**Background**
Builders of food and packaging machines fit 22 mm push buttons to their control panels. An ordinary button stands proud, collects dirt and gets knocked by trolleys. Many panels already have 30.5 mm holes. We want a flush mounting kit that sinks a standard 22 mm button into such a hole. The button, its fixing collar and its contact blocks are the customer's.

**Goals**
- The button's head lies level with the kit's front, which stands at most 3 mm above the panel and is at most 42 mm across.
- The front is bright, to match the chromed heads, and wipes clean.
- The kit clamps panels 1 to 3.5 mm thick and needs no further holes.
- A selector knob turned with 2.5 N m does not turn the unit.
- The kit is earthed to a painted panel and takes a 6.3 x 0.8 mm push-on receptacle (IEC 61210) on either side.
- Factory cost is at most 4 dollars a kit, at 50,000 kits a year.

**Constraints**
- Panel hole: 30.5 +0.5/0 mm, without a key notch.
- Head: up to 29 mm in diameter and 10 mm high above its shoulder, gasket included. Its shank needs a hole of 22.3 +0.4/0 mm (IEC 60947-5-1).
- Fixing collar: 30 mm wide, reaching 18.5 mm below the axis. It latches on the shank, must be kept from turning, and grips at most 6 mm between the head's shoulder and its own seat. Its single M4 screw, at 0.8 to 1.2 N m, clamps with 1,100 to 1,700 N.
- Units stand 50 mm apart sideways and 65 mm apart in height.
- Front sealed to IP66 and IP69K, and proof against a 1 J blow (IK06).
- Service from -30 to 70 °C.

---

**Sinking a 29 mm head through a 30.5 mm hole**

The two diameters decide most of this. The head needs a bore above 29 mm and the panel gives me 30.5 mm at the smallest, so any wall between them is under 0.75 mm thick. The obvious fixing is a threaded housing with a ring nut behind the panel. A thread of 1 mm pitch is about 0.6 mm deep and would leave at best 0.15 mm of wall. The housing has to be smooth, and something else must pull it against the panel.

The button brings its own clamp, the collar and its M4 screw. If the collar bears straight on the back of the housing, it squeezes the housing's floor and leaves the panel loose. So I put a false panel behind the housing that stands on the real panel's back. The force then runs from screw to false panel, to the panel's back, through the panel to the housing's flange, down its wall to the floor, and through the head and collar back to the screw. The kit becomes a bezel cup, a seal and a bracket.

For the bracket I consider a turned sleeve round the cup with a plate behind it. It would clamp, but it sits smoothly on paint, so it needs a toothed washer and separate earth terminals, and it is a second turned part. Against a 4 dollar aim I prefer one piece of bent strip that is clamp, earth contact and terminals together.

**The stack along the axis**

The flange is 2.6 mm high, inside the 3 mm allowed. With a 10 mm deep bore the floor lies 7.4 mm behind the panel's front, and with 1 mm of floor the cup's back is at 8.4 mm.

The bracket's claws must suit both ends of the panel range. On a 1 mm panel they must reach the panel well before the web reaches the cup. On a 3.5 mm panel the collar must still close within 6 mm. Claws that reach 8.8 mm ahead of the web leave 1 + 8.8 - 8.4 = 1.4 mm free on the thin panel. On the thick one the collar grips 3.5 + 8.8 + 0.8 - 7.4 = 5.7 mm. The cup's tolerances alone can use up the last 0.3 mm, so the claws cannot be longer.

**Cup**

The barrel is 30.3 mm and the bore 29.2 mm, which leaves a wall of 0.55 mm. The floor's corner radius is only 0.2 mm, so a centred 29 mm head lies within 0.03 mm of the floor. The direct pull in the wall is small: 1,700 N over 51 mm² is 33 MPa. Bending where wall and floor meet is what counts. If the head's gasket spreads the force over the floor, I estimate about 370 MPa there, against a yield near 310 MPa for half-hard brass. It will yield locally and take a set, whose size I haven't worked out. A zinc die casting would be cheaper, but under a lasting clamp load at 70 °C it would creep. Brass C360 cuts fast, polishes well and takes nickel-chrome plate.

At 50,000 a year I turn the cup complete from brass tube in one chucking and part it off. The bore is cut while the wall is still thick, and no jaw ever grips the finished barrel. Tube saves drilling out the middle.

**Keeping the wash water out**

A flat gasket under the flange would put soft rubber in the clamp path, and the screw would lose force as it settles. I use an O-ring in a face groove, with metal lands that stop on the panel and set the squeeze. The groove starts at a radius of 16.45 mm. With a 31 mm hole and the cup pushed to one side, the hole's edge reaches 15.9 mm, so the ring always has panel under it.

A stock 32 x 1.2 mm nitrile ring is stretched 0.9/32 = 2.8% onto the groove's inner wall. That holds it during fitting, and it is the wall that outside water pushes it against. The groove is 0.9 mm deep and 1.7 mm wide, so the squeeze is about 25%. The groove is turned from the seating side with a hooked tool. It stands 1.3 mm from the barrel so that the tool has room, and a 0.45 mm land remains outside it.

**A false panel from 0.8 mm strip**

The earth receptacle wants a 0.8 mm blade, so the whole bracket is 0.8 mm strip and the blades are simply part of it. The points stand 23.2 mm above and 24.5 mm below the axis. With 1,700 N taken at the axis, the web sees 1,700 x 23.2 x 24.5 / 47.7 = 20,300 N mm. A flat plate 34 mm wide has 11.5 mm of metal beside the hole, and even at a yield of 1,200 MPa it would need to be 3 mm thick. The collar would then have to grip 7.9 mm.

So I fold both long edges rearward into a channel. Beside the hole its section modulus is about 21.5 mm³, which gives 940 MPa. Lower down, above the tabs, the side flanges narrow to 4 mm. The web there sees about 9,800 N mm. Flanges of 2.7 mm would give 8.2 mm³ and 1,200 MPa; at 4 mm it is about 13.4 mm³ and 730 MPa, so the section beside the hole stays the weakest. Plain S355 would fold. I bend it soft, at an inside radius of one thickness, then carbonitride it and temper it to about 50 HRC, from which I expect a yield near 1,200 MPa.

There are four points: two on an 18 mm claw at the top and one on each 6 mm claw below. They cut through paint for the earth bond and for grip against the knob. The claws splay at 75 degrees, so they spring a little and keep the preload. A low claw carries about 410 N on a point 3 mm out from where its bend starts. That is 1,900 MPa in a flat 0.8 mm bend, so I coin a dart into the bend behind every point, and I also count on the bite to stop the points spreading.

The flat between the side bends is 30.6 mm wide, for the 30 mm collar. A lip with its face 19 mm below the axis sits under the collar. Together they keep it from turning. The 6.3 mm tabs run rearward. Turned outward they would make the bracket over 46 mm wide, with no room for receptacles at 50 mm pitch.

At this volume a progressive die makes the bracket, and a restrike sizes the claws and coins the darts and the tabs' lead-ins. The die asks for relief slots beside the lip and the low claws. Zinc flake coating follows, because it puts no hydrogen into hardened steel.

**Fitting**

The ring goes onto the cup, the cup into the panel from the front, and the head into the cup. From behind, the bracket goes over the shank, claws first, then the collar. The screw is tightened, and contact blocks and earth wire come last.

**Check against the brief**

- Head level with the front: met, with a 10 mm bore. Front: met, 2.6 mm high and 37.2 mm across.
- Bright, wipeable front: met on the face, polished and chromed, with a broad chamfer. Not shown for the 0.1 mm gap round the head, 10 mm deep: whether dirt washes out of it is to be tested.
- Panel hole, head and shank: met. The barrel has 0.2 mm of play in the smallest hole, the bore clears the head by 0.2 mm, and both central holes are 22.5 mm. No further holes are needed.
- Collar: the grip is 3.2 to 5.7 mm as drawn, but 6 mm isn't shown at the worst tolerances. The bore's depth (±0.2 mm) and the flange (±0.1 mm) already reach it, and claws and strip come on top. The floor's depth and the claws' reach need closer limits before release.
- Panels of 1 to 3.5 mm: met for fit as drawn, at 3.5 mm subject to the collar's grip; clamping to be tested. On a 1 mm panel I estimate that the web springs onto the cup at 1,100 to 1,400 N, or 860 N at the worst tolerances. Further screw force then goes into the cup and not the panel. This stays open, as longer claws would overrun the collar: the force that a 1 mm panel needs to stay tight and sealed must be worked out.
- Clamp force of 1,700 N: to be tested. The cup's floor corner yields locally; it needs a stronger alloy, or a sum showing that the set stops and the clamp force stays. The bracket's channel reaches 940 MPa beside the hole, against an expected yield near 1,200 MPa. The hardness of the strip's core needs checking on first samples. The points must bite; on a very hard panel, keep to 0.8 N m. The stress in the claws' darted bends, with and without bite, is still to be calculated. A collar with two screws on the centre line would overload the web.
- Knob torque of 2.5 N m: to be tested. At 23.6 mm radius and a friction of 0.2 it needs 530 N on the points, which is less than the 860 N above.
- Earth: the 6.3 x 0.8 mm blades are met on both sides. Each has a plain 1.8 mm hole 4.5 mm from the tip for the receptacle's latch. A hole 2.9 mm from the tip would fall short of the latch, and the receptacle would hold by its spring alone. The bond through paint is to be tested. A sure bond to the cup is missed: it touches the bracket on the thinnest panels at most, and elsewhere paint and the head's gasket can insulate it. A loose live wire could then make the front live, so before release the bracket needs a contact, still to be worked out, that presses on the cup at every panel thickness.
- IP66, IP69K and IK06: to be tested. The hole in the floor relies on the head's own gasket. The thickest cord in the shallowest groove is squeezed about 31% and fills 86%, slightly more than the 30% and 85% I aim for; the groove should become 0.92 mm deep, which brings both within the aim at the drawn width.
- -30 to 70 °C: nitrile suits it; sealing in the cold is to be tested.
- Pitch of 50 by 65 mm: met, the kit takes 37.2 by 49.2 mm.
- 4 dollars: not costed. Tube stock, one chucking, a stock ring and a bracket with its own terminals serve it.

The model doesn't have the bracket's contact to the cup, the 0.92 mm groove or the closer limits for the collar's grip yet.

design.py (build123d, millimetres) builds the pieces and their assembly, and ends with product, the parts list, where each made piece names the folder of its shop programs. Its other words: bodies: what moves as one, the first standing still; joints: a tree, each at 0 in the pose drawn; after: joints that move first; loose: taken away before the rest moves; stops: copies that meet at the end of a range; order: each copy with the way it comes from, and how far; show: about six seconds of the product at work; stands: false if it is held, hung or bolted down; mounted: what a wall, door or bench holds; part_of: the larger machine; yearly: how many are made in a year; spec: the ratings, loads, sizes and flows of such a product; tolerances: datums, sizes and fits that matter, by piece.

FILE: design.py
"""Flush mounting kit that sinks a 22 mm push button into a 30.5 mm panel hole.

The three pieces stand drawn apart on the button's axis, in their order of fitting.
Each is built about that axis (z), with +z toward the operator and +y up.
"""
from math import cos, radians, sin, tan

from build123d import *


SHANK_HOLE = 22.5  # takes a 22 mm device: 22.3 +0.4/0, IEC 60947-5-1
THINNEST_PANEL = 1  # the kit clamps panels of 1 to 3.5
CLAMP_FORCE = 1700  # newtons, from the M4 screw of the button's fixing collar at 1.2 N m

# O-ring
RING_BORE, CORD = 32, 1.2

# Bezel cup: z = 0 is the face that seats on the panel
FLANGE_D, RIM_H = 37.2, 1.2
FLANGE_H, FACE_D = 2.6, 33.8
BORE_D, BORE_DEPTH = 29.2, 10  # takes the heads of its own range, of up to 29
MOUTH_CHAMFER, HOLE_CHAMFER = 0.5, 0.15
FLOOR_R = 0.2
BARREL_D, ROOT_R = 30.3, 0.1  # enters the 30.5 +0.5/0 panel hole of IEC 60947-5-1 up to the seat, with no key notch
FLOOR_T, BARREL_CHAMFER = 1, 0.3
GROOVE_D, GROOVE_W, GROOVE_DEPTH = 32.9, 1.7, 0.9  # clear of the panel hole's edge; stretches the O-ring under 3% and squeezes it 25%
FLOOR_Z = FLANGE_H - BORE_DEPTH
BACK_Z = FLOOR_Z - FLOOR_T

# Bracket: z = 0 is the front of the web; flanges are measured from the end of their bend
T, BEND_R = 0.8, 0.8
WEB_HALF, WEB_TOP, WEB_BOTTOM = 15.3, 19.8, -21.8
CORNER = 0.8
SIDE_ANGLE, SIDE_H, WAIST_H = 85, 6.1, 4  # the channel takes a fixing collar 30 wide
TAPER_TOP, TAPER_BOTTOM, TAPER_R = -7.2, -12.6, 4
TAB_W, TAB_L, TAB_CORNER, NOTCH_R = 6.3, 7.8, 0.5, 0.4  # earth tab for a 6.3 x 0.8 receptacle, IEC 61210
DETENT_D, DETENT_FROM_TIP = 1.8, 4.5  # hole for the receptacle's latch, IEC 61210
LEAD_IN_L, LEAD_IN = 0.9, 0.15  # bevel on both faces of the tab's tip, IEC 61210
CLAW_ANGLE, CLAW_L = 75, 8.5  # splayed, so that they spring; they hold the web clear of the cup on the thinnest panel
TOP_CLAW_W, TOP_CLAW_Y = 18, 20.2
LOW_CLAW_W, LOW_CLAW_X, LOW_CLAW_Y = 6, 11.4, -21.5
LIP_ANGLE, LIP_W, LIP_L, LIP_Y = 90, 8.7, 6, -18.2  # under a fixing collar that reaches 18.5 below the axis
SLOT_W, NICK_D = 1, 0.8
DART_R, DART_LEG = 1.6, 1.35
TAB_TIP = WAIST_H + TAB_L
CLAW_REACH = BEND_R * (1 - cos(radians(CLAW_ANGLE))) + CLAW_L * sin(radians(CLAW_ANGLE))

# The kit drawn apart: the axis runs along y, and the web's front is y = 0
AXIS_Z = 25.25
RING_Y, CUP_Y = -35, -70


def cup_section():
    """Half section of the cup: x is the radius, y runs along the axis."""
    hole, bore, barrel = SHANK_HOLE / 2, BORE_D / 2, BARREL_D / 2
    with BuildSketch() as section:
        Polygon((hole, BACK_Z), (barrel, BACK_Z), (barrel, 0), (FLANGE_D / 2, 0), (FLANGE_D / 2, RIM_H),
                (FACE_D / 2, FLANGE_H), (bore, FLANGE_H), (bore, FLOOR_Z), (hole, FLOOR_Z), align=None)

        def corner(r, z):
            return section.vertices().sort_by_distance((r, z))[0]

        chamfer(corner(bore, FLANGE_H), MOUTH_CHAMFER)
        chamfer(corner(barrel, BACK_Z), BARREL_CHAMFER)
        chamfer(corner(hole, FLOOR_Z), HOLE_CHAMFER)
        fillet(corner(bore, FLOOR_Z), FLOOR_R)
        fillet(corner(barrel, 0), ROOT_R)
        with Locations((GROOVE_D / 2, 0)):  # face groove for the O-ring
            Rectangle(GROOVE_W, GROOVE_DEPTH, align=Align.MIN, mode=Mode.SUBTRACT)
    return section.sketch


def make_bezel_cup():
    with BuildPart() as cup:
        with BuildSketch(Plane.XZ):
            add(cup_section())
        revolve(axis=Axis.Z)
    return cup.part


def make_o_ring():
    with BuildPart() as ring:
        Torus((RING_BORE + CORD) / 2, CORD / 2)
    return ring.part


def web_outline():
    """The flat middle of the bracket, up to where its bends start."""
    gap, inner, outer = LIP_W / 2 + SLOT_W, LOW_CLAW_X - LOW_CLAW_W / 2, LOW_CLAW_X + LOW_CLAW_W / 2
    with BuildSketch() as web:
        with BuildLine():
            Polyline((0, LIP_Y), (gap, LIP_Y), (gap, WEB_BOTTOM + CORNER), (gap + CORNER, WEB_BOTTOM),
                     (inner - SLOT_W, WEB_BOTTOM), (inner - SLOT_W, LOW_CLAW_Y), (outer + NICK_D, LOW_CLAW_Y), (outer + NICK_D, WEB_BOTTOM),
                     (WEB_HALF, WEB_BOTTOM), (WEB_HALF, WEB_TOP), (TOP_CLAW_W / 2, WEB_TOP), (TOP_CLAW_W / 2, TOP_CLAW_Y),
                     (0, TOP_CLAW_Y), close=True)
        make_face()
        with Locations((gap - SLOT_W / 2, LIP_Y), (inner - SLOT_W / 2, LOW_CLAW_Y)):
            Circle(SLOT_W / 2, mode=Mode.SUBTRACT)
        with Locations((outer + NICK_D / 2, LOW_CLAW_Y)):
            Circle(NICK_D / 2, mode=Mode.SUBTRACT)
        mirror(about=Plane.YZ)
        Circle(SHANK_HOLE / 2, mode=Mode.SUBTRACT)
    return web.sketch


def side_outline():
    """A side flange, which narrows and then runs out into an earth tab."""
    tab_top, tab_middle = WEB_BOTTOM + TAB_W, WEB_BOTTOM + TAB_W / 2
    with BuildSketch() as side:
        with BuildLine():
            Polyline((WEB_BOTTOM, 0), (WEB_TOP, 0), (WEB_TOP, SIDE_H), (TAPER_TOP, SIDE_H), (TAPER_BOTTOM, WAIST_H),
                     (tab_top, WAIST_H), (tab_top, TAB_TIP), (WEB_BOTTOM, TAB_TIP), close=True)
        make_face()
        with Locations((tab_middle, TAB_TIP - DETENT_FROM_TIP)):
            Circle(DETENT_D / 2, mode=Mode.SUBTRACT)
        chamfer(side.vertices().group_by(Axis.Y)[-1], TAB_CORNER)
        chamfer(side.vertices().sort_by_distance((WEB_TOP, SIDE_H))[0], CORNER)
        fillet(side.vertices().filter_by_position(Axis.X, TAPER_BOTTOM, TAPER_TOP), TAPER_R)
        fillet(side.vertices().sort_by_distance((tab_top, WAIST_H))[0], NOTCH_R)
    return side.sketch


def claw_outline(width, points):
    """A claw that ends in right-angled points, which bite into the panel's back."""
    step = width / points / 2
    teeth = [(width / 2 - i * step, CLAW_L if i % 2 else CLAW_L - step) for i in range(2 * points + 1)]
    with BuildSketch() as claw:
        Polygon((-width / 2, 0), (width / 2, 0), *teeth, align=None)
    return claw.sketch


def lip_outline():
    """The lip under the fixing collar."""
    with BuildSketch() as lip:
        Rectangle(LIP_W, LIP_L, align=(Align.CENTER, Align.MIN))
        chamfer(lip.vertices().group_by(Axis.Y)[-1], CORNER)
    return lip.sketch


def flange_plane(angle):
    """The inner face of a flange whose bend starts on the x axis and curls toward +z."""
    return Plane(Pos(0, 0, BEND_R) * Rot(angle, 0, 0) * Pos(0, 0, -BEND_R))


def folded(outline, angle):
    """A flange with its bend."""
    root = outline.edges().sort_by(Axis.Y)[0]
    with BuildPart() as flange:
        with BuildSketch(Plane.XZ):
            with Locations((root.center().X, -T / 2)):
                Rectangle(root.length, T)
        revolve(axis=Axis((0, 0, BEND_R), (1, 0, 0)), revolution_arc=angle)
        with BuildSketch(flange_plane(angle)):
            add(outline)
        extrude(amount=-T)
    return flange.part


def side_flange():
    """A side flange, with a lead-in on both faces of its earth tab."""
    with BuildPart() as side:
        add(folded(side_outline(), SIDE_ANGLE))
        with BuildSketch(TAB_END):
            Polygon((-LEAD_IN_L, T / 2), (0, T / 2 - LEAD_IN), (0, T / 2), align=None)
            mirror(about=Plane.XZ)
        extrude(amount=TAB_W, mode=Mode.SUBTRACT)
    return side.part


def dart():
    """The round gusset that is coined into the inside of a claw's bend."""
    half = radians(CLAW_ANGLE / 2)
    crest = Pos(0, BEND_R * tan(half) - DART_LEG) * Rot(CLAW_ANGLE / 2, 0, 0)
    with BuildPart() as rib:
        with Locations(crest * Pos(0, DART_LEG * cos(half), -DART_R)):
            Cylinder(DART_R, 4 * DART_LEG, rotation=(90, 0, 0))
        split(bisect_by=Plane.XY.offset(-T / 4))
        split(bisect_by=flange_plane(CLAW_ANGLE).offset(-T / 4))
    return rib.part


# Where each bend starts: x along it, y away from the web, z the way it folds
RIGHT_FOLD = Plane((WEB_HALF, 0, -T), x_dir=(0, 1, 0), z_dir=(0, 0, -1)).location
LIP_FOLD = Plane((0, LIP_Y, -T), x_dir=(1, 0, 0), z_dir=(0, 0, -1)).location
TOP_FOLD = Pos(0, TOP_CLAW_Y)
LOW_FOLDS = [Pos(x, LOW_CLAW_Y) * Rot(0, 0, 180) for x in (-LOW_CLAW_X, LOW_CLAW_X)]
DARTS = [TOP_FOLD * Pos(x, 0) for x in (-TOP_CLAW_W / 4, TOP_CLAW_W / 4)] + LOW_FOLDS

# Section of an earth tab from the middle of its tip: x out of the tip, y toward its inner face
TAB_END = Plane(flange_plane(SIDE_ANGLE).location * Pos(WEB_BOTTOM, TAB_TIP, -T / 2) * Plane.YZ.location)


def make_bracket():
    side, lip, rib = RIGHT_FOLD * side_flange(), folded(lip_outline(), LIP_ANGLE), dart()
    top_claw = folded(claw_outline(TOP_CLAW_W, 2), CLAW_ANGLE)
    low_claw = folded(claw_outline(LOW_CLAW_W, 1), CLAW_ANGLE)
    with BuildPart() as bracket:
        extrude(web_outline(), amount=T, dir=(0, 0, -1))
        add(side)
        mirror(side, about=Plane.YZ)
        add(LIP_FOLD * lip)
        add(TOP_FOLD * top_claw)
        with Locations(*LOW_FOLDS):
            add(low_claw)
        with Locations(*DARTS):
            add(rib)
    return bracket.part


if __name__ == "__main__":
    facing = Rot(90, 0, 0)
    assembly = Compound(children=[
        Pos(0, CUP_Y, AXIS_Z) * facing * make_bezel_cup(),  # Bezel cup-1
        Pos(0, RING_Y, AXIS_Z) * facing * make_o_ring(),  # O-ring-1
        Pos(0, 0, AXIS_Z) * facing * make_bracket(),  # Bracket-1
    ])

RING_TRAVEL = RING_Y - CUP_Y + GROOVE_DEPTH - CORD / 2  # onto the groove's floor
BRACKET_TRAVEL = -CUP_Y + BACK_Z  # until the web meets the cup's back
CLAMP_TRAVEL = -CUP_Y - CLAW_REACH - THINNEST_PANEL  # until the points stand on the panel

product = {
    "name": "Flush mounting kit for a 22 mm push button",
    "yearly": 50000,
    "part_of": "control panel with a 22 mm push button",
    "stands": False,
    "mounted": ["Bezel cup-1", "Bracket-1"],  # once fitted: the button and its collar clamp both to the panel
    "pieces": {
        "Bezel cup": {"folder": "bezel_cup", "material": "brass C360", "finish": "chrome"},
        "O-ring": {"bought": f"ORING {RING_BORE}x{CORD}", "material": "rubber NBR", "finish": "black rubber"},
        "Bracket": {"folder": "bracket", "material": "structural steel S355", "finish": "zinc steel"},  # carbonitrided after forming
    },
    "bodies": {"cup": ["Bezel cup-1"], "seal": ["O-ring-1"], "bracket": ["Bracket-1"]},
    # The slides are the fitter's moves; in service nothing moves and nothing is loose: the panel traps the ring,
    # and the bracket sits on the button's shank, clamped by its collar
    "joints": [
        {"name": "fit seal", "type": "slide", "on": "cup", "moves": "seal", "at": [0, RING_Y, AXIS_Z], "axis": [0, -1, 0],
         "range": [0, RING_TRAVEL], "loose": True},
        {"name": "fit bracket", "type": "slide", "on": "cup", "moves": "bracket", "at": [0, 0, AXIS_Z], "axis": [0, -1, 0],
         "range": [0, BRACKET_TRAVEL], "after": {"fit seal": RING_TRAVEL}, "loose": True},
    ],
    "stops": [
        {"joint": "fit seal", "at": RING_TRAVEL, "between": ["O-ring-1", "Bezel cup-1"]},
        # The points meet a panel 1.4 to 3.9 before this; on the thinnest the cup stops the web once the clamp is tight
        {"joint": "fit bracket", "at": BRACKET_TRAVEL, "between": ["Bracket-1", "Bezel cup-1"]},
    ],
    "order": [  # between ring and bracket, the cup goes into the panel and the button into the cup
        {"put": ["Bezel cup-1"]},
        {"put": ["O-ring-1"], "from": [0, 1, 0], "travel": 20},
        {"put": ["Bracket-1"], "from": [0, 1, 0], "travel": 20},
    ],
    "show": [
        {"move": {"fit seal": RING_TRAVEL}, "seconds": 2},
        {"move": {"fit bracket": CLAMP_TRAVEL}, "seconds": 4},
    ],
    "tolerances": {
        "Bezel cup": {"general": "ISO 2768-mK", "datums": [[(BARREL_D + GROOVE_D) / 4, 0, 0], [BARREL_D / 2, 0, BACK_Z / 2]],
                      "features": [{"at": [BARREL_D / 2, 0, BACK_Z / 2], "size": "h9"},
                                   {"at": [BORE_D / 2, 0, BACK_Z / 2], "size": "H10", "ra": 0.8},
                                   {"at": [(SHANK_HOLE + BORE_D) / 4, 0, BACK_Z], "place": 0.1},
                                   {"at": [(GROOVE_D + GROOVE_W) / 2, 0, GROOVE_DEPTH], "place": 0.04, "ra": 0.8}]},
    },
    "spec": {
        "grams": 24, "ip": 66, "celsius": [-30, 70],  # also IP69K and IK06, from the front with the button fitted
        "mates": [["Bezel cup-1", "30 device"], ["Bezel cup-1", "22 hole"], ["Bracket-1", "22 hole"]],
        "loads": [  # the button's head on the cup's floor, and its collar on the back of the web
            {"on": "Bezel cup-1", "newtons": CLAMP_FORCE, "way": [0, 1, 0]},
            {"on": "Bracket-1", "newtons": CLAMP_FORCE, "way": [0, -1, 0]},
        ],
    },
}
